Subject: Movement for our hand-cranked music boxes

Hello,

We sell small gift boxes and toys that play a tune when you turn a handle. We now want our own bare hand-crank music box movement to build into them: 500,000 a year, at no more than €1.20 each ex works.

The first tune is the birthday song, eight bars of three beats. Our arrangement uses fifteen notes from D5 (587 Hz) to D7 (2,349 Hz), and some notes repeat half a beat later. At a comfortable two turns a second, one pass should take 12 to 20 seconds and then start again. Notes should be within 10 cents and about equally loud. More tunes will follow, so a new one should need little new tooling.

The movement is fixed to a thin wooden board with M3 screws from below. With the handle down it may take up 85 mm in length, handle included, 42 mm in width and 24 mm in height. The finished box goes by letter post, so please stay under 60 g. The handle sits outside the box, whose wall is up to 5 mm thick and slotted for the shaft. It must clear the table even if the movement stands directly on it.

Children will use it. Playing may take no more than 2 N at the handle. They will also turn it backwards, pull on the handle and block the works with a finger; at 2 N none of that may do damage. It should last 500 plays, indoors and dry. Many boxes have clear lids, so we would like a gold look.

Our maker is a general small-parts firm. It has moulding, wire forming, turning, milling, presswork, die casting, sintering, grinding, heat treatment, plating and assembly lines, and buys standard hardware, springs, bearings and rubber parts.

Regards,
Purchasing, gift and toy boxes

The designer's answer:

**What the tune asks of the mechanism**

A pinned drum plucking a tuned steel comb suits a tune that repeats. If one drum turn is one pass, two handle turns a second and 12 to 20 s a pass call for a reduction between 24:1 and 40:1. I take 30:1, which gives 15 s.

I divide the drum's turn into 25 beats: the 24 of the tune and one for the seam. On a 12.4 mm drum a beat is 1.56 mm and half a beat 0.78 mm. With pins 0.48 mm wide, two pins half a beat apart leave only 0.3 mm between them, so one tooth could not fall and ring before the next pin touched it. C7 and D6 repeat this quickly and therefore get a second tooth. G6 also has two, which share its five pins. Fifteen notes and three twins make 18 teeth.

**Getting 30:1 into 24 mm of height**

A crank straight on the drum would finish the tune in half a second. One pair of spur gears with a 10-tooth pinion needs 300 teeth, or 90 mm across at module 0.3. Two pairs need another shaft. A single-start worm on the crank and a 30-tooth wheel do it in one step, with 6 mm between axes.

The worm can pass over or under the wheel. Under it, the crank would lie 5.8 mm above the board, and a handle with a 7 mm throw would strike the table. Over it, the crank lies at 17.8 mm, and the 6 mm knob clears the table by 7.8 mm. The drum then sits low, at 11.8 mm, in a window in the frame.

**Loads from a child's hand**

In play, at most four teeth are lifted at once. The stiffest needs about 0.6 N, so the drum sees less than 4 × 0.6 × 6 = 14 N mm. Through 30:1 at about a quarter efficiency, that is 0.3 N at the knob.

The blocked drum sets the crank's throw. At 10.2 mm, 2 N would put 150 to 170 N mm on the wheel, about where its pawls and teeth are estimated to begin yielding. I take 7 mm: 2 N × 7 mm × 30 at the same efficiency gives 103 to 117 N mm. At the wheel's 4.5 mm pitch radius the tooth force is 26 N. The crank is pushed endwise with that force and lifted with 26 × tan 20° = 9.5 N.

**Turning backwards**

Backwards, the pins press the comb teeth down instead of lifting them past. With a rigid drive, 103 N mm at 6 mm would put 17 N on a tooth meant for a fraction of a newton. So the wheel drives the drum through two springy pawls in a ring of ten ratchet teeth. Forward, they push on steep faces. Backward, they climb ramps and click, at an estimated 1.3 to 1.9 N mm. A soft tooth can then be pressed down only 0.7 mm before its tip rests on the drum.

The pawls are moulded with the wheel, in acetal. Wheel and drum share a fixed 2 mm steel pin at the rear, which keeps pawls and ratchet concentric.

**Pins without 22 million small parts**

The tune needs 44 pins. Inserted one by one, that is 22 million a year, which the price does not allow. A moulded drum needs a new mould for each tune, and its thin plastic pins would rub on hardened steel.

I raise the pins from flat 0.6 mm brass strip in a progressive die and wrap the strip into a shell 20.1 mm long. A half shear limits the pins to 0.36 mm high. A new tune needs new pin punches, and a comb ground to other notes if the tune uses them. Two moulded acetal caps grip the shell's ends and draw its seam shut; a key in the rear cap turns it.

**A comb that can be tuned**

The comb is a 0.8 mm spring steel plate with teeth at 0.9 mm pitch. It is blanked, slit by a gang of saws, hardened, and ground from below. A plain tooth's pitch follows its thickness, so 10 cents is 0.6%, or 2 to 3 µm on 0.4 mm. No size tolerance holds that, so each tooth is ground to its measured pitch.

The slits lengthen toward the bass. Even so, a plain 18 mm tooth at 587 Hz would be only 0.24 mm thick. The six lowest teeth therefore keep full thickness at the tip as a weight, which allows a thicker spring.

**One casting for all the bearings**

The price also decides the frame. Separate brackets would each need fastening and aligning. One zinc die casting carries the comb's pedestal, both drum supports, the crank posts and the thrust post. Everything opens along one straight pull. Pedestal and crank posts are cored from below, which keeps the walls even and saves mass. The casting is drilled, tapped, tumbled and plated gold.

The crank's 3.6 mm worm cannot pass through a bearing hole for 2.8 mm wire, so the posts have slots open at the top. A blanked steel strap, riveted over two cast studs, closes each slot and takes the lift.

**Crank and knob**

The crank is soft steel wire. The worm is rolled while the wire is straight; then the wire is bent and plated. In play its tip bears on the thrust post. A moulded collar, held by barbs staked up from the wire, stops it the other way. The extruded brass knob spins between a pinch in the wire and its spread end.

**Setting and bought parts**

The front drum bearing is a turned brass screw, M5 × 0.5. A quarter turn back from contact gives 0.12 mm of end play, shared by three thrust faces. The comb slides in its 3.4 mm holes until it plucks evenly. Bought parts are two M3 × 8 pan-head screws (ISO 7045) and one 2 × 12 pin (ISO 2338).

**Order of assembly**

1. Slide the pin into the drive cap, press shell and front cap together with it, and slide on the wheel.
2. Lay the drum in the frame, stake the rear lugs, set the front screw and stake its cradle.
3. Fit the knob and spread the wire's end; press on the collar and stake it.
4. Lay in the crank and rivet the straps.
5. Fit and set the comb, grease the worm, and play the tune.

**Check against the brief**

- Price: not costed, so €1.20 isn't shown; parts, plating and assembly must be priced before release. The single casting, raised pins and moulded-in pawls serve it.
- Time for a pass: met, 15 s. Range: met by the 18 teeth, D5 to D7.
- Pitch within 10 cents: to be tested. The tuning aims at 5.
- Equal loudness: to be tested, and a weak spot. Nominal lift is 0.39 mm, of which bearing play takes 0.06. Drum run-out of 0.05 mm could spread it over an estimated 0.2 to 0.45 mm. That is over 2:1, too much for equal notes, so shell and caps must be made to run truer.
- New tunes: met, with pin punches and comb grinding.
- M3 fixing: met, three tapped holes.
- Size: met, 73.0 × 36.5 × 20.4 mm of 85 × 42 × 24. Mass: met, about 50 g of 60.
- Wall: met. The shaft is straight for 7.1 mm between frame and bend; the wall takes 5.
- Table clearance: met, 7.8 mm.
- Playing force: met, about 0.3 N at most, of 2 N.
- Backward turning: to be tested.
- Pull of 2 N: met. The collar's barbs see 2 N / (2 × 1 × 0.6 mm²) = 1.7 MPa; the acetal they press on yields at about 60.
- Blocked at 2 N: to be tested. With the 7 mm throw, pawls and wheel teeth are estimated to begin yielding at about 2 N × 10.2 / 7 = 2.9 N at the knob, and nothing slips forward. With a slicker worm, at 36% efficiency, it would be 2 N, so the efficiency must first be measured.
- 500 plays: to be tested. That is 15,000 crank turns of greased steel on acetal.
- Gold look: met in part, by plated or bare brass-coloured metal and yellow acetal, except for the comb, its screws and the rear pin, which stay steel-coloured; whether that suits the buyer is still to be asked. The comb has only oil against rust, hence dry rooms.

design.py (build123d, millimetres) builds the pieces and their assembly, and ends with product, the parts list, where each made piece names the folder of its shop programs. Its other words: bodies: what moves as one, the first standing still; joins: how the copies of a body hold; joints: a tree, each at 0 in the pose drawn; holds_by: the pair that keeps a setting, or hand, or load; couples: gears, screws, belts and cables; followers: pushed along until they touch; plucks: bent aside at the tip; order: each copy with the way it comes from, and how far; show: about six seconds of the product at work; teeth: the notes of a comb; set: formed after fitting; limbs: a latch, tab or flap that bends as part of its piece; yearly: how many are made in a year; spec: the ratings, loads, sizes and flows of such a product.

FILE: design.py
from bisect import bisect
from itertools import accumulate
from math import acos, cos, degrees, hypot, pi, radians, sin, sqrt, tan

from build123d import *


# Layout: the drum lies along y over x = 0, the crank along x
DRUM_Z, CRANK_Y = 11.8, 31.2
END_GAP = 0.04  # at each of the drum's three thrust faces, set by the pivot screw

# Base
DRAFT, FOOT, EDGE_R = 1, 0.5, 0.3
LEFT, RIGHT, REAR, FRAME_H, CORNER_R = -29.8, 13.2, 35.2, 4.7, 3.5
RAIL_X, RAIL_Y, LEDGE_X, LEDGE_H = 10.7, 3.7, 8.6, 2.5
BAY_X, BAY_REAR = -16.6, 33  # window beside the inner post
M3, M3_SINK = 3, 3.4  # ISO metric coarse
MOUNT_HOLES = [(-23.6, 3), (12.1, 17.2), (-24.4, 31.4)]
PLAIN_HOLES, PLAIN_D = [(-17.9, 3.9), (11.2, 24.2)], 2.2
MOUNT_BOSS_D, PLAIN_BOSS_D = 6.4, 3.8
SEAT_Z, SEAT_FRONT, SEAT_REAR, SEAT_LEFT = 13.5, 7.1, 23.4, -27.1
SEAT_SLAB, POCKET_W, CORE_D, CORE_H = 6, 4.4, 3.4, 11.5  # pedestal cored from below
WALL_H, WALL_T, WALL_X, WALL_SLANT = 9.4, 2.6, -11.8, 26
CRADLE_LEFT, CRADLE_RIGHT, CRADLE_H, CRADLE_MOUTH = -4.9, 6.3, 13.3, 4
EAR_X, SHOULDER_Z, STAKE_X, STAKE_W, STAKE_Z = 3.6, 12.2, 4.7, 1.1, 11.4
BACK_Y, BACK_H = 33.3, 10.7
LUGS_W, LUG_H, LUG_MOUTH = 5.4, 13.1, 1.4  # staked tight over the rear pivot pin
POST_X, POST_W, SLOT_W = 11.1, 4.2, 2.9
POST_CORE_W, POST_CORE_H = 1.8, 7  # posts cored from below
STUD_PITCH, STUD_D, STUD_HEAD_D, STUD_HEAD_H = 6, 1.5, 2.2, 0.4
STOP_X, STOP_W, STOP_L, STOP_H, RIB_W, RIB_X = -20, 2.6, 7.6, 19.9, 3.2, -17.6

# Strap
STRAP_W, STRAP_T, STRAP_HOLE = 3.5, 0.7, 1.7

# Crank, collar and knob
WIRE_D = 2.8
BEND_R, THROW = 3.2, 7  # a longer throw would overload pawls and wheel teeth when the drum is held
TIP_X, ARM_X, TIP_CHAMFER = -17.5, 25.6, 0.3
PINCH_L, PINCH_W, PINCH_T = 1.4, 3.8, 1.8
HEAD_D, HEAD_H = 3.6, 0.6  # spread wire end
COLLAR_D, COLLAR_L, COLLAR_ANGLE, COLLAR_SLIT_W, COLLAR_SLIT_L = 4.6, 3.8, 40, 1.2, 2.2
BARB_W, BARB_H, BARB_L = 1, 0.6, 0.7  # staked up from the wire, in the collar's slit
KNOB_X, KNOB_D, KNOB_L, KNOB_R = 35.4, 6, 7.8, 0.5
KNOB_BORE, KNOB_FLOOR, KNOB_HOLLOW, KNOB_GAP = 3, 3, 4.6, 0.2

# Worm gear: one start, right hand. The worm is rolled: the metal of its groove rises into its crests. Tooth form
MODULE, PRESSURE_ANGLE, WORM_D, WORM_TURNS = 0.3, 20, 3.6, 9
ADDENDUM, DEDENDUM, LEAD = MODULE, 0.35, pi * MODULE
THREAD_T, BACKLASH = 0.33, 0.1  # at the pitch line; a thin steel thread leaves room for thick acetal teeth
WORM_ROOT = WORM_D - 2 * (ADDENDUM + DEDENDUM)
WHEEL_TEETH, WHEEL_Y, WHEEL_W = 30, 29.2, 3.6  # straight teeth
HUB_D, THRUST_D = 4.6, 4
CRANK_Z = DRUM_Z + MODULE * WHEEL_TEETH / 2 + WORM_D / 2 - ADDENDUM
POST_H = CRANK_Z + SLOT_W / 2

# Ratchet between wheel and drive cap: backward it slips at 1.3 N mm, before a comb tooth is overbent;
# forward it has no overload slip: if the drum is held, the pawls' backs lean on the ratchet's crests
RATCHET_TEETH, RATCHET_R, RATCHET_H, RATCHET_Y = 10, 7, 0.4, 27.2
PAWL_R, PAWL_T, PAWL_W, PAWL_GAP, PAWL_ROOT_R, SPOKE_W = 6.4, 0.8, 1.3, 0.3, 0.4, 2.6

# Drum
SHELL_D, SHELL_T, SEAM = 12.4, 0.6, 0.04  # sheet thickness and seam
PIN_D, PIN_H = 0.8 * SHELL_T, 0.6 * SHELL_T  # as slim and as high as a half shear goes
FLANGE_D, FLANGE_Y, FLANGE_T = 15.2, 5.1, 1.7
DRIVE_Y, STEP_D, STEP_L, DRIVE_D, DRIVE_REAR = 25.1, 14.6, 1.6, 16, 28.9
LOBE_D, LOBE_L = 17, 1.2  # four lobes round the ratchet, one with the cap
GROOVE, LEAD_IN, SPIGOT_L, CAP_WALL, KEY_W, KEY_L = 0.9, 0.3, 3, 1.2, 1.6, 2
CAP_GRIP, COLLAR_GRIP = 0.1, 0.08  # interference; a key and the pivots secure the caps, barbs the collar
PLAY, JOURNAL_L = 0.05, 2  # on the diameter, in both drum bearings and in the wheel
AXLE_D, AXLE_L, AXLE_Y, AXLE_ROOM = 2, 12, 24, 1  # ISO 2338 pin, with room before its end in the drive cap
PIVOT_D, PIVOT_PITCH, PIVOT_L, PIVOT_MOUTH = 5, 0.5, 5.3, 3.4  # M5 x 0.5 fine thread
PIVOT_BORE, PIVOT_MOUTH_L, PIVOT_CHAMFER = 2.5, 1.5, 0.3
SOCKET_AF, SOCKET_FLOOR = 2.56, 2.1  # for a 2.5 hexagon key, ISO 2936
PIVOT_CORE = PIVOT_D - PIVOT_PITCH
SHELL_Y = FLANGE_Y + FLANGE_T - GROOVE
SHELL_L = DRIVE_Y + GROOVE - SHELL_Y

# Comb: each tooth's spring is ground from below, to the thickness at which it sounds its note. The bass teeth keep a weight at the tip
COMB_BACK, COMB_Y, COMB_CORNER, COMB_HOLE = -29.2, 7.2, 2.2, 3.4
COMB_T = 0.8  # no thicker than the grinder can bring down to the springs
TOOTH_PITCH, SLIT, SLIT_X, LENGTH_STEP = 0.9, 0.25, -18.6, 0.33
PLAIN_TEETH, BASS_RELIEF_L = 12, 10.5
RUN_OUT_R, PLAIN_SHOULDER, BASS_SHOULDER = 2, 0.65, 0.1  # the wheel's arc, and how far behind the slits' ends it meets the seat face
TIP_LAND, LIFT = 0.15, 0.39  # tips bevelled 45 degrees from below; the drum's play takes 0.06 of the lift
TOOTH_TIP = -round(sqrt(hypot(SHELL_D / 2 + PIN_H, PIN_D / 2) ** 2 - (SEAT_Z + COMB_T - TIP_LAND + LIFT - DRUM_Z) ** 2), 2)
SCREWS = [(-23.3, 10.8), (-26, 19.7)]
SCREW_L, SCREW_HEAD_D, SCREW_HEAD_H = 8, 5.6, 2.4  # ISO 7045 M3 x 8
STEEL_SOUND = 5.12e6  # mm/s

# Teeth from treble to bass: semitones above A 440, and the beats on which each plays the
# birthday song, eight bars of three. Fast repeats have twin teeth. Tuning and tune
TUNE = [(29, [13]), (27, [18.5]), (24, [9, 21]), (27, [18]), (26, [14, 19]), (22, [3, 15, 22]),
        (22, [10, 20]), (21, [4, 16]), (19, [1, 7, 17]), (17, [0, 2, 6, 8, 12]), (15, [5, 16]),
        (17, [0.5, 6.5, 12.5]), (14, [2, 11, 14, 22]), (12, [4, 8]), (10, [1, 10, 13, 19, 22]), (9, [7, 21]),
        (7, [16]), (5, [4, 20, 22])]
BEATS, FIRST_BEAT, SEAM_ANGLE = 25, 1.5, 113

HERTZ = [440 * 2 ** (semitones / 12) for semitones, _ in TUNE]
TEETH = range(len(TUNE))
TOOTH_Y = [COMB_Y + (TOOTH_PITCH - SLIT) / 2 + i * TOOTH_PITCH for i in TEETH]
SLITS = [y + TOOTH_PITCH / 2 for y in TOOTH_Y[:-1]]
COMB_REAR = COMB_Y + len(TUNE) * TOOTH_PITCH - SLIT
STUDS = [(x, CRANK_Y + y / 2) for x in (-POST_X, POST_X) for y in (-STUD_PITCH, STUD_PITCH)]
BACK_REAR = CRANK_Y + (STUD_PITCH + POST_W) / 2
SLOPE = tan(radians(DRAFT))
THRUST_Y = BACK_Y + (DRUM_Z - THRUST_D / 2) * SLOPE - END_GAP
COLLAR_X = -POST_X - POST_W / 2 + (CRANK_Z - COLLAR_D / 2) * SLOPE - 0.1
HEAD_X = KNOB_X + KNOB_FLOOR + KNOB_GAP
BLANK_END = HEAD_X + HEAD_H * (HEAD_D / WIRE_D) ** 2
UP = (Align.CENTER, Align.CENTER, Align.MIN)
TIPWARD = (Align.MIN, Align.CENTER, Align.MIN)


def polar(radius, angle):
    return radius * cos(radians(angle)), radius * sin(radians(angle))


def rounded(*corners):
    """A polygon from corners (x, y) or (x, y, radius)."""
    with BuildSketch() as outline:
        Polygon(*[corner[:2] for corner in corners], align=None)
        for x, y, radius in [corner for corner in corners if len(corner) == 3]:
            fillet(outline.vertices().sort_by_distance((x, y, 0))[0], radius)
    return outline.face()


def drafted(outline, height, angle=DRAFT):
    """A block of that outline on z = 0, narrowing upward."""
    with BuildPart() as block:
        extrude(outline, height, dir=(0, 0, 1))
        draft(block.faces().sort_by(Axis.Z)[1:-1], Plane.XY, angle)
    return block.part


def slit_x(y):
    """The slanted line on which the slits end."""
    return SLIT_X - LENGTH_STEP * (y - TOOTH_Y[0]) / TOOTH_PITCH


def relief(i):
    """Where the relief under a tooth begins and ends: before a bass tooth's weight, or past a plain tooth's tip."""
    if i < PLAIN_TEETH:
        return slit_x(max(TOOTH_Y[i], SLITS[0])) - PLAIN_SHOULDER, 0
    start = slit_x(TOOTH_Y[i]) - BASS_SHOULDER
    return start, start + BASS_RELIEF_L


def run_out(depth):
    return sqrt(depth * (2 * RUN_OUT_R - depth))


def pitch(i, t):
    """The note of a tooth whose spring is t thick, by Rayleigh's method, from its shape under a load near the tip."""
    (start, end), arc = relief(i), run_out(COMB_T - t)
    dx = (TOOTH_TIP - start) / 600
    xs, load = [start + (k + 0.5) * dx for k in range(600)], start + 0.8 * (TOOTH_TIP - start)
    rises = [RUN_OUT_R - sqrt(RUN_OUT_R ** 2 - min(arc, max(start + arc - x, x + arc - end, 0)) ** 2) for x in xs]
    depths = [min(t + rise, TIP_LAND + TOOTH_TIP - x) for x, rise in zip(xs, rises)]
    widths = [TOOTH_PITCH / (TOOTH_PITCH - SLIT) if x < slit_x(TOOTH_Y[i]) else 1 for x in xs]  # unslit behind the root
    bends = [max(load - x, 0) / (w * h ** 3) for x, w, h in zip(xs, widths, depths)]
    swings = accumulate(accumulate(bend * dx ** 2 for bend in bends))
    stiffness = sum(max(load - x, 0) * bend / 12 for x, bend in zip(xs, bends))
    mass = sum(h * swing ** 2 for h, swing in zip(depths, swings))
    return STEEL_SOUND / (2 * pi) * sqrt(stiffness / mass)


def tooth_t(i):
    return bisect(range(1000), HERTZ[i], lo=100, key=lambda microns: pitch(i, microns / 1000)) / 1000


def pins():
    """Each pin's angle from the seam and its place along the shell."""
    return [(360 - (beat + FIRST_BEAT) * 360 / BEATS, TOOTH_Y[i] - SHELL_Y) for i in TEETH for beat in TUNE[i][1]]


def make_base(tapped=True, staked=True):
    """Die casting. The studs, the cradle's ears and the rear lugs are staked in assembly."""
    lean, wall_y, post_y = tan(radians(WALL_SLANT)), SEAT_FRONT + WALL_T, CRANK_Y - STUD_PITCH / 2
    wall_x, bay_y = WALL_X + WALL_T / cos(radians(WALL_SLANT)), SEAT_REAR + 2
    front, rear = map(Vector, SCREWS)
    frame = rounded((LEFT, 0, CORNER_R), (RIGHT, 0, CORNER_R), (RIGHT, CRANK_Y), (POST_X, CRANK_Y), (POST_X, REAR), (LEFT, REAR, CORNER_R))
    window = rounded((RAIL_X, RAIL_Y - 0.2, 2), (RAIL_X, BACK_Y + 0.2), (-POST_X, BACK_Y + 0.2), (-POST_X, BAY_REAR), (BAY_X, BAY_REAR, 1),
                     (BAY_X, bay_y, 1), (slit_x(bay_y), bay_y, 1), (slit_x(wall_y - 1), wall_y - 1),
                     (wall_x - 1 - wall_y * lean, wall_y - 1, 2), (wall_x - 1 - RAIL_Y * lean, RAIL_Y - 0.2))
    ledge = rounded((LEDGE_X, 1), (RAIL_X + 1, 1), (RAIL_X + 1, CRANK_Y), (POST_X, CRANK_Y), (LEDGE_X, post_y - 2))
    wall = rounded((front.X, SEAT_FRONT), (WALL_X - SEAT_FRONT * lean, SEAT_FRONT, 2), (WALL_X, 0, 4), (0, 0), (0, RAIL_Y),
                   (wall_x - RAIL_Y * lean, RAIL_Y, 1.5), (wall_x - wall_y * lean, wall_y, 3.5), (front.X, wall_y))
    cradle = rounded((CRADLE_LEFT, 0), (CRADLE_RIGHT, 0, 0.8), (CRADLE_RIGHT, RAIL_Y, 0.8), (CRADLE_LEFT, RAIL_Y))
    pedestal = rounded(*[(slit_x(y) + 0.5, y) for y in (SEAT_FRONT, SEAT_REAR)],
                       (LEFT, SEAT_REAR, 1), (LEFT, SEAT_REAR - 6, 3), (SEAT_LEFT, SEAT_FRONT, 0.8))
    with BuildPart() as base:
        # frame, and what stands on it
        add(drafted(frame, FRAME_H))
        fillet(base.edges().group_by(Axis.Z)[-1].filter_by(lambda e: e.center().Y < post_y or e.center().X < 0), EDGE_R)
        add(drafted(window, FRAME_H, -DRAFT), mode=Mode.SUBTRACT)
        for outline, height in (ledge, LEDGE_H), (wall, WALL_H), (cradle, CRADLE_H + 1), (pedestal, SEAT_Z):
            add(drafted(outline, height))
        # rear wall and its lugs
        for width, height in (2 * POST_X, BACK_H), (LUGS_W, LUG_H):
            add(drafted(rounded((-width / 2, BACK_Y), (width / 2, BACK_Y), (width / 2, BACK_REAR), (-width / 2, BACK_REAR)), height))
        # slotted crank posts, and the ribbed post that takes the worm's thrust
        for x, width, length, height in [
            (-POST_X, POST_W, STUD_PITCH + POST_W, POST_H), (POST_X, POST_W, STUD_PITCH + POST_W, POST_H),
            (STOP_X, STOP_W, STOP_L, STOP_H), (RIB_X + CRANK_Z * SLOPE - STOP_W / 2, STOP_W, RIB_W, STOP_H),
        ]:
            with BuildSketch(mode=Mode.PRIVATE) as plan, Locations((x, CRANK_Y)):
                RectangleRounded(width, length, width / 2 - 0.1)
            add(drafted(plan.face(), height))
        fillet(base.faces().sort_by(Axis.Z)[0].outer_wire().edges(), FOOT)
        with Locations((0, CRANK_Y, POST_H - SLOT_W)):
            Box(2 * POST_X + POST_W, SLOT_W, SLOT_W, align=UP, mode=Mode.SUBTRACT)
        # bosses on the right rail
        for centre, r in (MOUNT_HOLES[1], MOUNT_BOSS_D / 2), (PLAIN_HOLES[1], PLAIN_BOSS_D / 2):
            section = rounded((0, 0), (r, 0, FOOT), (r - FRAME_H * SLOPE, FRAME_H), (0, FRAME_H))
            revolve(Pos(centre) * Rot(90, 0, 0) * section, Axis(centre, (0, 0, 1)))
        # studs: the head's metal stands above the strap until it is spread
        with Locations(*[(x, y, POST_H) for x, y in STUDS]):
            Cylinder(STUD_D / 2, STRAP_T + STUD_HEAD_H * (1 if staked else (STUD_HEAD_D / STUD_D) ** 2), align=UP)
            if staked:
                with Locations((0, 0, STRAP_T)):
                    Cylinder(STUD_HEAD_D / 2, STUD_HEAD_H, align=UP)
                fillet(base.edges().group_by(Axis.Z)[-1], STUD_HEAD_H / 2)
        # front cradle, tapped M5 x 0.5, with sloping shoulders and a notch for the staking tool
        with BuildSketch(Plane.XZ):
            with Locations((0, DRUM_Z)):
                Circle((PIVOT_D if tapped else PIVOT_CORE) / 2)
                Rectangle(CRADLE_MOUTH if staked else PIVOT_CORE, PIVOT_D, align=UP[1:])
            add(rounded((CRADLE_LEFT, SHOULDER_Z - 0.3), (-EAR_X, CRADLE_H, 1.2), (STAKE_X - STAKE_W / 2 - 0.2, CRADLE_H, 0.9),
                        (STAKE_X - STAKE_W / 2, STAKE_Z, 0.5), (STAKE_X + STAKE_W / 2, STAKE_Z, 0.5),
                        (STAKE_X + STAKE_W / 2 + 0.1, SHOULDER_Z + 0.5, 0.4), (CRADLE_RIGHT, SHOULDER_Z + 0.2),
                        (CRADLE_RIGHT, POST_H), (CRADLE_LEFT, POST_H)))
        extrude(amount=-RAIL_Y, mode=Mode.SUBTRACT)
        # seat of the rear pivot pin, between two lugs
        with BuildSketch(Plane.XZ.offset(-BACK_Y)), Locations((0, DRUM_Z)):
            Circle(AXLE_D / 2 if staked else (AXLE_D + PLAY) / 2)
            Rectangle(LUG_MOUTH if staked else AXLE_D + PLAY, PIVOT_D, align=UP[1:])
        extrude(amount=BACK_Y - BACK_REAR, mode=Mode.SUBTRACT)
        # coring under the posts and the pedestal
        for one, other, width, depth in [(*STUDS[:2], POST_CORE_W, POST_CORE_H), (*STUDS[2:], POST_CORE_W, POST_CORE_H),
                                         (front, rear, POCKET_W, SEAT_Z - SEAT_SLAB)]:
            with BuildSketch(mode=Mode.PRIVATE) as plan:
                SlotCenterPoint((Vector(one) + other) / 2, other, width)
            add(drafted(plan.face(), depth, 2 * DRAFT), mode=Mode.SUBTRACT)
            fillet(base.edges(Select.LAST).group_by(Axis.Z)[-1], 0.4)
        with Locations((front + rear) / 2):
            Cone(CORE_D / 2, CORE_D / 2 - 2 * SLOPE * CORE_H, CORE_H, align=UP, mode=Mode.SUBTRACT)
        # cored locating holes, tapped holes
        with Locations(*PLAIN_HOLES):
            Cone(PLAIN_D / 2 - 2 * SLOPE * FRAME_H, PLAIN_D / 2, FRAME_H, align=UP, mode=Mode.SUBTRACT)
        if tapped:
            with Locations(*[(x, y, FRAME_H) for x, y in MOUNT_HOLES], *[(x, y, SEAT_Z) for x, y in SCREWS]):
                CounterSinkHole(M3 / 2, M3_SINK / 2, counter_sink_angle=90)
    return base.part


def comb_outline(tip=TOOTH_TIP):
    return rounded((tip, COMB_Y), (tip, COMB_REAR), (COMB_BACK + COMB_CORNER, COMB_REAR, 1), (COMB_BACK, COMB_REAR - COMB_CORNER, 1),
                   (COMB_BACK, COMB_Y + COMB_CORNER, 1), (COMB_BACK + COMB_CORNER, COMB_Y, 1))


def make_comb():
    """Seat face on z = 0."""
    with BuildPart() as comb:
        extrude(comb_outline(), COMB_T)
        with Locations(*SCREWS):
            Hole(COMB_HOLE / 2)
        chamfer(comb.edges().group_by(Axis.X)[-1].sort_by(Axis.Z)[0], COMB_T - TIP_LAND)
        with Locations(*[(slit_x(y), y) for y in SLITS]):
            Box(-COMB_BACK, SLIT, COMB_T, align=TIPWARD, mode=Mode.SUBTRACT)
        for i, y in enumerate(TOOTH_Y):
            (start, end), depth = relief(i), COMB_T - tooth_t(i)
            with BuildSketch(Plane.XZ.offset(-y)), Locations(((start + end) / 2, depth - RUN_OUT_R)):
                SlotCenterToCenter(end - start - 2 * run_out(depth), 2 * RUN_OUT_R)
            extrude(amount=TOOTH_PITCH / 2, both=True, mode=Mode.SUBTRACT)
    return comb.part


def make_screw():
    """ISO 7045 pan head, with a slot across its cross recess."""
    r = SCREW_HEAD_D / 2
    with BuildPart() as screw:
        with BuildSketch(Plane.XZ):
            with BuildLine():
                Polyline((0, SCREW_HEAD_H), (0, -SCREW_L), (M3 / 2 - 0.3, -SCREW_L), (M3 / 2, 0.3 - SCREW_L), (M3 / 2, 0), (r, 0), (r, 1.7))
                TangentArc((0, SCREW_HEAD_H), (r, 1.7), tangent=(1, 0))
            make_face()
        revolve(axis=Axis.Z)
        fillet(screw.edges().filter_by(GeomType.CIRCLE).filter_by_position(Axis.Z, 1.6, 1.8), 0.5)
        for plane in Plane.XZ, Plane.YZ:
            with BuildSketch(plane):
                Polygon((-0.5, 0.6), (0.5, 0.6), (1.7, SCREW_HEAD_H), (-1.7, SCREW_HEAD_H), align=None)
            extrude(amount=0.35, both=True, mode=Mode.SUBTRACT)
        with Locations((0, 0, SCREW_HEAD_H - 0.9)):
            Box(SCREW_HEAD_D, 0.7, 1, align=UP, mode=Mode.SUBTRACT)
    return screw.part


def make_shell():
    """Curled strip, seam on +x; each pin is pushed out of the sheet and has a hollow behind it."""
    r = SHELL_D / 2
    places = [Rot(0, 0, angle) * Pos(r, 0, z) * Rot(0, 90, 0) for angle, z in pins()]
    with BuildPart() as shell:
        Cylinder(r, SHELL_L, align=UP)
        Hole(r - SHELL_T)
        with Locations((r, 0, SHELL_L)):
            Box(r, SEAM, 2 * SHELL_L, mode=Mode.SUBTRACT)
            Box(r, KEY_W, 2 * KEY_L, mode=Mode.SUBTRACT)
        with Locations(*places):
            Cylinder(PIN_D / 2, 2 * PIN_H)
        with Locations(*[place * Pos(0, 0, -SHELL_T) for place in places]):
            Cylinder(PIN_D / 2, 2 * PIN_H, mode=Mode.SUBTRACT)
    return shell.part


def spigot(face, way, floor):
    """Section of a cap: a lip that draws the shell's seam shut, its groove, a tapered spigot that only guides, and its hollow."""
    lip, r, bottom, tip = (SHELL_D - CAP_GRIP) / 2, SHELL_D / 2 - SHELL_T, face - way * GROOVE, face + way * SPIGOT_L
    return [(lip + 0.2, face), (lip, face - way * LEAD_IN), (lip, bottom), (r, bottom), (r - SPIGOT_L * SLOPE, tip - way * 0.8),
            (r - 0.3, tip), (r - CAP_WALL + 0.1, tip), (r - CAP_WALL, floor, 0.4)]


def make_front_cap():
    r, journal = FLANGE_D / 2, (PIVOT_BORE - PLAY) / 2
    with BuildPart() as cap:
        with BuildSketch(Plane.XZ):
            add(rounded((0, -JOURNAL_L), (journal - LEAD_IN, -JOURNAL_L), (journal, LEAD_IN - JOURNAL_L), (journal, 0),
                        (r, 0, 0.4), (r, FLANGE_T), *spigot(FLANGE_T, 1, FLANGE_T - 0.3), (0, FLANGE_T - 0.3)))
        revolve(axis=Axis.Z)
    return cap.part

def make_drive_cap():
    rear, floor, bottom = DRIVE_REAR - DRIVE_Y, RATCHET_Y - DRIVE_Y, AXLE_Y - AXLE_ROOM - DRIVE_Y
    bore, step = (AXLE_D + PLAY) / 2, 360 / RATCHET_TEETH
    with BuildPart() as cap:
        with BuildSketch(Plane.XZ):
            add(rounded((0, bottom), (bore, bottom), (bore, floor - LEAD_IN), (bore + LEAD_IN, floor), (bore + LEAD_IN, rear),
                        (DRIVE_D / 2, rear), (DRIVE_D / 2, STEP_L, 0.2), (STEP_D / 2, STEP_L, 0.2), (STEP_D / 2, 0, 0.3),
                        *spigot(0, -1, floor - 1.4), (bore + CAP_WALL + 0.1, floor - 1.4, 0.4),
                        (bore + CAP_WALL, bottom - 1, 0.4), (0, bottom - 1)))
        revolve(axis=Axis.Z)
        with BuildSketch(Plane.XY.offset(rear)):
            Circle(LOBE_D / 2)
            Rectangle(DRIVE_D - 0.2, DRIVE_D - 0.2, rotation=45 - SEAM_ANGLE, mode=Mode.INTERSECT)
        extrude(amount=-LOBE_L)
        # the key's tapered nose finds the shell's notch before the lip grips
        with BuildSketch(Plane.YZ.offset(SHELL_D / 2)), Locations((0, GROOVE)):
            Trapezoid(KEY_W - 0.1, KEY_L - 0.1, 80, rotation=180, align=UP[1:])
        extrude(amount=-2 * SHELL_T)
        # ratchet, with a lead-in for the pawls
        with BuildSketch(Plane.XY.offset(floor)):
            with BuildLine():
                for k in range(RATCHET_TEETH):
                    Line(polar(RATCHET_R, k * step), polar(RATCHET_R - RATCHET_H, k * step))
                    RadiusArc(polar(RATCHET_R - RATCHET_H, k * step), polar(RATCHET_R, (k + 1) * step), -RATCHET_R)
            make_face()
        extrude(amount=rear, mode=Mode.SUBTRACT)
        with Locations((0, 0, rear)):
            Cone(RATCHET_R - 1.1, RATCHET_R + 0.9, 2, mode=Mode.SUBTRACT)
    return cap.part


def make_wheel():
    """Worm wheel, its front face on z = 0, with two curved pawls in front of it."""
    pitch_r, alpha = MODULE * WHEEL_TEETH / 2, radians(PRESSURE_ANGLE)
    root_r, tip_r, step = pitch_r - DEDENDUM, pitch_r + ADDENDUM, 360 / WHEEL_TEETH

    def half_tooth(r):
        roll = acos(min(1, pitch_r * cos(alpha) / r))
        return degrees((LEAD - THREAD_T - BACKLASH) / (2 * pitch_r) + tan(alpha) - alpha - tan(roll) + roll)

    with BuildPart() as wheel:
        with BuildSketch():
            with BuildLine():
                for a in [k * step - 90 for k in range(WHEEL_TEETH)]:
                    for side in -1, 1:
                        ThreePointArc(*[polar(r, a + side * half_tooth(r)) for r in (root_r, pitch_r, tip_r)])
                    Line(polar(tip_r, a - half_tooth(tip_r)), polar(tip_r, a + half_tooth(tip_r)))
                    Line(polar(root_r, a + half_tooth(root_r)), polar(root_r, a + step - half_tooth(root_r)))
            make_face()
        extrude(amount=WHEEL_W)
        with BuildSketch(Plane.XY.offset(WHEEL_W)):  # cored round the hub
            Circle(root_r - 1)
            Circle(THRUST_D / 2, mode=Mode.SUBTRACT)
        extrude(amount=CAP_WALL - WHEEL_W, mode=Mode.SUBTRACT)
        fillet(wheel.edges(Select.LAST).group_by(Axis.Z)[0], 0.4)
        Cylinder(THRUST_D / 2, THRUST_Y - WHEEL_Y, align=UP)
        with BuildSketch():
            Circle(HUB_D / 2)
        extrude(amount=RATCHET_Y + END_GAP - WHEEL_Y)
        with BuildSketch():
            Rectangle(SPOKE_W, 2 * (PAWL_R - PAWL_T))
        extrude(amount=-PAWL_GAP)
        with BuildSketch(Plane.XY.offset(-PAWL_GAP)) as pawls:
            Circle(PAWL_R)
            Circle(PAWL_R - PAWL_T, mode=Mode.SUBTRACT)
            Rectangle(SPOKE_W, 2 * PAWL_R - PAWL_T)
            with PolarLocations(0, 2):
                add(rounded((SPOKE_W / 2, 0), (DRIVE_D, 0), (DRIVE_D, DRIVE_D), (SPOKE_W / 2, DRIVE_D)), mode=Mode.SUBTRACT)
                add(rounded((PAWL_R - PAWL_T / 2, 0), polar(PAWL_R, -24), (RATCHET_R - 0.1, 0)))
            fillet([pawls.vertices().sort_by_distance((s * SPOKE_W / 2, s * (PAWL_T - PAWL_R), 0))[0] for s in (-1, 1)], PAWL_ROOT_R)
        extrude(amount=-PAWL_W)
        Hole((AXLE_D + PLAY) / 2)
    return wheel.part


def make_axle():
    with BuildPart() as axle:
        Cylinder(AXLE_D / 2, AXLE_L, align=UP)
        chamfer(axle.edges().filter_by(GeomType.CIRCLE), 0.2)
    return axle.part


def make_pivot():
    """Hollow set screw; z = 0 is the face that bears on the front cap."""
    with BuildPart() as pivot:
        Cylinder(PIVOT_D / 2, PIVOT_L, align=UP)
        chamfer(pivot.edges().filter_by(GeomType.CIRCLE), PIVOT_CHAMFER)
        Hole(PIVOT_BORE / 2)
        with Locations((0, 0, PIVOT_L - PIVOT_MOUTH_L)):
            Cylinder(PIVOT_MOUTH / 2, PIVOT_MOUTH_L, align=UP, mode=Mode.SUBTRACT)
        with BuildSketch(Plane.XY.offset(SOCKET_FLOOR)):
            RegularPolygon(SOCKET_AF / 2, 6, major_radius=False)
        extrude(amount=PIVOT_L, mode=Mode.SUBTRACT)
    return pivot.part


def make_crank(formed=True):
    """Bent wire with a rolled worm. The pinch and head that hold the knob, and the collar's barbs, are formed in assembly."""
    r, root, top, end = WIRE_D / 2, WORM_ROOT / 2, WORM_D / 2 + 0.05, WORM_TURNS / 2 * LEAD
    flat, flank = [(LEAD - THREAD_T) / 2 + (x - root - DEDENDUM) * tan(radians(PRESSURE_ANGLE)) for x in (root, top)]
    groove = Rot(90, 0, 0) * rounded((root, -flat, 0.08), (top, -flank), (top, flank), (root, flat, 0.08))
    with BuildPart() as turn:
        with BuildLine():
            Helix(LEAD, LEAD, r)
        sweep(groove, is_frenet=True)
    with BuildPart() as run_out:  # the groove climbs out of the wire in three quarters of a turn
        loft([Rot(0, 0, 30 * k) * Pos((r + 0.1 - root) * k / 9, 0, LEAD * k / 12) * groove for k in range(10)])
    with BuildPart() as crank:
        with BuildLine(Plane.XZ):
            FilletPolyline((TIP_X, 0), (ARM_X, 0), (ARM_X, -THROW), (HEAD_X + HEAD_H if formed else BLANK_END, -THROW), radius=BEND_R)
        with BuildSketch(Plane.YZ.offset(TIP_X)):
            Circle(r)
        sweep()
        chamfer(crank.edges().sort_by(Axis.X)[0], TIP_CHAMFER)
        if formed:
            with BuildSketch():
                Polygon((-end - LEAD, r - 0.1), (end + LEAD, r - 0.1), (end, WORM_D / 2), (-end, WORM_D / 2), align=None)
            revolve(axis=Axis.X)
            for k in range(WORM_TURNS):
                add(Pos(k * LEAD - end, 0, 0) * Rot(0, 90, 0) * Rot(0, 0, 180) * turn.part, mode=Mode.SUBTRACT)
            for side in 0, 180:
                add(Rot(0, 0, side) * Pos(end, 0, 0) * Rot(0, 90, 0) * Rot(0, 0, 180) * run_out.part, mode=Mode.SUBTRACT)
            with Locations(Pos(HEAD_X, 0, -THROW) * Rot(0, 90, 0)):
                Cylinder(HEAD_D / 2, HEAD_H, align=UP)
            with BuildSketch(Plane.YZ.offset(KNOB_X - KNOB_GAP)):
                with Locations((0, -THROW)):
                    Circle(r)
            extrude(amount=-PINCH_L, mode=Mode.SUBTRACT)
            with BuildSketch(Plane.YZ.offset(KNOB_X - KNOB_GAP)):
                with Locations((0, -THROW)):
                    SlotOverall(PINCH_W, PINCH_T, rotation=90)
            extrude(amount=-PINCH_L)
            for side in 0, 180:
                slit = Plane(Pos(COLLAR_X - COLLAR_L + COLLAR_SLIT_L, 0, 0) * Rot(COLLAR_ANGLE + 90 + side, 0, 0))
                with BuildSketch(slit):
                    Polygon((0, 0), (0, r + BARB_H), (-BARB_L, r + BARB_H), (-BARB_L, 0), align=None)
                extrude(amount=BARB_W / 2, both=True)
                with BuildSketch(slit):  # the chisel's furrow
                    Polygon((-BARB_L, r - BARB_H), (-BARB_L, r), (-COLLAR_SLIT_L, r), align=None)
                extrude(amount=BARB_W / 2, both=True, mode=Mode.SUBTRACT)
    return crank.part


def make_collar():
    """Thrust face on z = 0, slit at the other end."""
    with BuildPart() as collar:
        Cone(COLLAR_D / 2, COLLAR_D / 2 - COLLAR_L * SLOPE, COLLAR_L, align=UP)
        Hole((WIRE_D - COLLAR_GRIP) / 2)
        with Locations((0, 0, COLLAR_L)):
            Box(COLLAR_D, COLLAR_SLIT_W, 2 * COLLAR_SLIT_L, mode=Mode.SUBTRACT)
    return collar.part


def make_knob():
    with BuildPart() as knob:
        with BuildSketch(Plane.XZ):
            add(rounded((KNOB_BORE / 2, 0), (KNOB_D / 2, 0, KNOB_R), (KNOB_D / 2, KNOB_L, 0.3), (KNOB_HOLLOW / 2, KNOB_L),
                        (KNOB_HOLLOW / 2, KNOB_FLOOR, 0.2), (KNOB_BORE / 2, KNOB_FLOOR)))
        revolve(axis=Axis.Z)
    return knob.part


def make_strap():
    with BuildPart() as strap:
        with BuildSketch():
            SlotCenterToCenter(STUD_PITCH, STRAP_W)
            with GridLocations(STUD_PITCH, 0, 2, 1):
                Circle(STRAP_HOLE / 2, mode=Mode.SUBTRACT)
        extrude(amount=STRAP_T)
    return strap.part


def on_drum(y, angle=SEAM_ANGLE):
    return Pos(0, y, DRUM_Z) * Rot(-90, 0, 0) * Rot(0, 0, angle)


if __name__ == "__main__":
    screw, strap = make_screw(), make_strap()
    assembly = Compound(children=[
        Location() * make_base(),  # Base-1
        Pos(0, 0, SEAT_Z) * make_comb(),  # Comb-1
        *[Pos(x, y, SEAT_Z + COMB_T) * Rot(0, 0, a) * screw for (x, y), a in zip(SCREWS, (0, -25))],  # Comb screw
        on_drum(SHELL_Y) * make_shell(),  # Drum shell-1
        on_drum(FLANGE_Y) * make_front_cap(),  # Front cap-1
        on_drum(DRIVE_Y) * make_drive_cap(),  # Drive cap-1
        on_drum(AXLE_Y, 0) * make_axle(),  # Rear pivot pin-1
        on_drum(WHEEL_Y, 0) * make_wheel(),  # Worm wheel-1
        Pos(0, FLANGE_Y - END_GAP, DRUM_Z) * Rot(90, 0, 0) * make_pivot(),  # Pivot screw-1
        Pos(0, CRANK_Y, CRANK_Z) * make_crank(),  # Crank-1
        Pos(COLLAR_X, CRANK_Y, CRANK_Z) * Rot(COLLAR_ANGLE, -90, 0) * make_collar(),  # Collar-1
        Pos(KNOB_X, CRANK_Y, CRANK_Z - THROW) * Rot(0, 90, 0) * make_knob(),  # Knob-1
        *[Pos(x, CRANK_Y, POST_H) * Rot(0, 0, 90) * strap for x in (-POST_X, POST_X)],  # Strap
    ])

YELLOW, GOLD = "#d9b414 plastic", "gold"
DRUM = ["Drum shell-1", "Front cap-1", "Drive cap-1"]
DRUM_AXIS = {"at": [0, WHEEL_Y, DRUM_Z], "axis": [0, 1, 0]}
product = {
    "name": "Hand-crank music box movement",
    "yearly": 500000,
    "pieces": {
        "Base": {"folder": "base", "material": "zinc", "finish": GOLD, "set": True,
                 "threads": [{"male": False, "d": PIVOT_D, "pitch": PIVOT_PITCH, "from": [0, 0, DRUM_Z], "to": [0, RAIL_Y, DRUM_Z]},
                             *[{"male": False, "d": M3, "pitch": 0.5, "from": [x, y, FRAME_H], "to": [x, y, 0]} for x, y in MOUNT_HOLES]]},
        "Comb": {"folder": "comb", "material": "spring steel", "finish": "steel"},  # soft strip, hardened after slitting
        "Comb screw": {"bought": f"ISO7045 M3x{SCREW_L}", "finish": "nickel"},  # with a slot as well as the cross
        "Drum shell": {"folder": "drum_shell", "material": "brass C260", "finish": GOLD},
        "Front cap": {"folder": "front_cap", "material": "acetal (POM)", "finish": YELLOW},
        "Drive cap": {"folder": "drive_cap", "material": "acetal (POM)", "finish": YELLOW},
        "Rear pivot pin": {"bought": f"ISO2338 {AXLE_D}x{AXLE_L}", "finish": "steel"},
        "Worm wheel": {"folder": "worm_wheel", "material": "acetal (POM)", "finish": YELLOW},
        "Pivot screw": {"folder": "pivot_screw", "material": "brass C360", "finish": "brass",
                        "threads": [{"male": True, "d": PIVOT_D, "pitch": PIVOT_PITCH, "from": [0, 0, 0], "to": [0, 0, PIVOT_L]}]},
        "Crank": {"folder": "crank", "material": "cold-heading steel C10C", "finish": GOLD, "set": True},
        "Collar": {"folder": "collar", "material": "acetal (POM)", "finish": YELLOW},
        "Knob": {"folder": "knob", "material": "brass C260", "finish": GOLD},
        "Strap": {"folder": "strap", "material": "steel DC01", "finish": GOLD},
    },
    "bodies": {"frame": ["Base-1", "Rear pivot pin-1"], "crank": ["Crank-1", "Collar-1"], "knob": ["Knob-1"], "wheel": ["Worm wheel-1"], "drum": DRUM},
    "joins": [["Front cap-1", "Drum shell-1", "press"], ["Drive cap-1", "Drum shell-1", "press"],
              ["Base-1", "Rear pivot pin-1", "stake"], ["Collar-1", "Crank-1", "press"], ["Crank-1", "Collar-1", "stake"],
              ["Base-1", "Strap-1", "stake"], ["Base-1", "Strap-2", "stake"], ["Base-1", "Pivot screw-1", "stake"]],
    "joints": [
        {"name": "crank", "type": "hinge", "on": "frame", "moves": "crank", "at": [0, CRANK_Y, CRANK_Z], "axis": [-1, 0, 0], "holds_by": "hand"},
        {"name": "knob", "type": "hinge", "on": "crank", "moves": "knob", "at": [KNOB_X, CRANK_Y, CRANK_Z - THROW], "axis": [1, 0, 0]},
        {"name": "wheel", "type": "hinge", "on": "frame", "moves": "wheel", **DRUM_AXIS},
        # one way only: the pawls drive the drum forward, and click past it backward
        {"name": "ratchet", "type": "hinge", "on": "wheel", "moves": "drum", **DRUM_AXIS, "holds_by": ["Worm wheel-1", "Drive cap-1"]},
    ],
    "couples": [{"follows": "wheel", "drive": "crank", "ratio": 1 / WHEEL_TEETH, "between": ["Worm wheel-1", "Crank-1"]}],
    "limbs": [{"name": name, "of": "Worm wheel-1", "axis": [0, 1, 0], "range": [0, 5],
               "box": [[min(s * 2.6, s * DRIVE_D), min(-s * DRIVE_D, s), -PAWL_GAP - PAWL_W - 0.1], [max(s * 2.6, s * DRIVE_D), max(-s * DRIVE_D, s), -PAWL_GAP / 2]],
               "at": [s * 2.6, WHEEL_Y - PAWL_GAP - PAWL_W / 2, DRUM_Z + s * 5.4]} for name, s in (("left pawl", -1), ("right pawl", 1))],
    "followers": [{"joint": name, "between": [name, "Drive cap-1"], "toward": -1} for name in ("left pawl", "right pawl")],
    "plucks": [["Comb-1", "Drum shell-1"]],
    "teeth": [{"note_hz": round(HERTZ[i], 1), "root": [slit_x(y), y, SEAT_Z + COMB_T - tooth_t(i) / 2],
               "tip": [TOOTH_TIP, y, SEAT_Z + COMB_T - tooth_t(i) / 2]} for i, y in enumerate(TOOTH_Y)],
    "order": [
        {"put": ["Base-1"]},
        {"group": "drum", "steps": [
            {"put": ["Drive cap-1"]},
            {"put": ["Rear pivot pin-1"], "from": [0, 1, 0], "travel": 10},
            {"put": ["Drum shell-1"], "from": [0, -1, 0], "travel": 10},
            {"put": ["Front cap-1"], "from": [0, -1, 0], "travel": 10},
            {"put": ["Worm wheel-1"], "from": [0, 1, 0], "travel": 12}]},
        {"put": ["@drum"], "from": [0, 0, 1], "travel": 25},
        {"put": ["Pivot screw-1"], "from": [0, -1, 0], "travel": 10},
        {"group": "crank", "steps": [
            {"put": ["Crank-1"]},
            {"put": ["Knob-1"], "from": [1, 0, 0], "travel": 10},
            {"put": ["Collar-1"], "from": [-1, 0, 0], "travel": 10}]},
        {"put": ["@crank"], "from": [0, 0, 1], "travel": 25},
        {"put": ["Strap-1", "Strap-2"], "from": [0, 0, 1], "travel": 8},
        {"put": ["Comb-1"], "from": [-1, 0, 0], "travel": 30},
        {"put": ["Comb screw-1", "Comb screw-2"], "from": [0, 0, 1], "travel": 20},
    ],
    "spec": {"size": [75, 36.2, 21.3], "grams": 48.5, "mates": [["Base-1", "M3"]],
             "loads": [{"joint": "crank", "newtons": 2}]},
    "show": [{"move": {"crank": 360 * WHEEL_TEETH / 2}, "seconds": 7, "steady": True}],
}
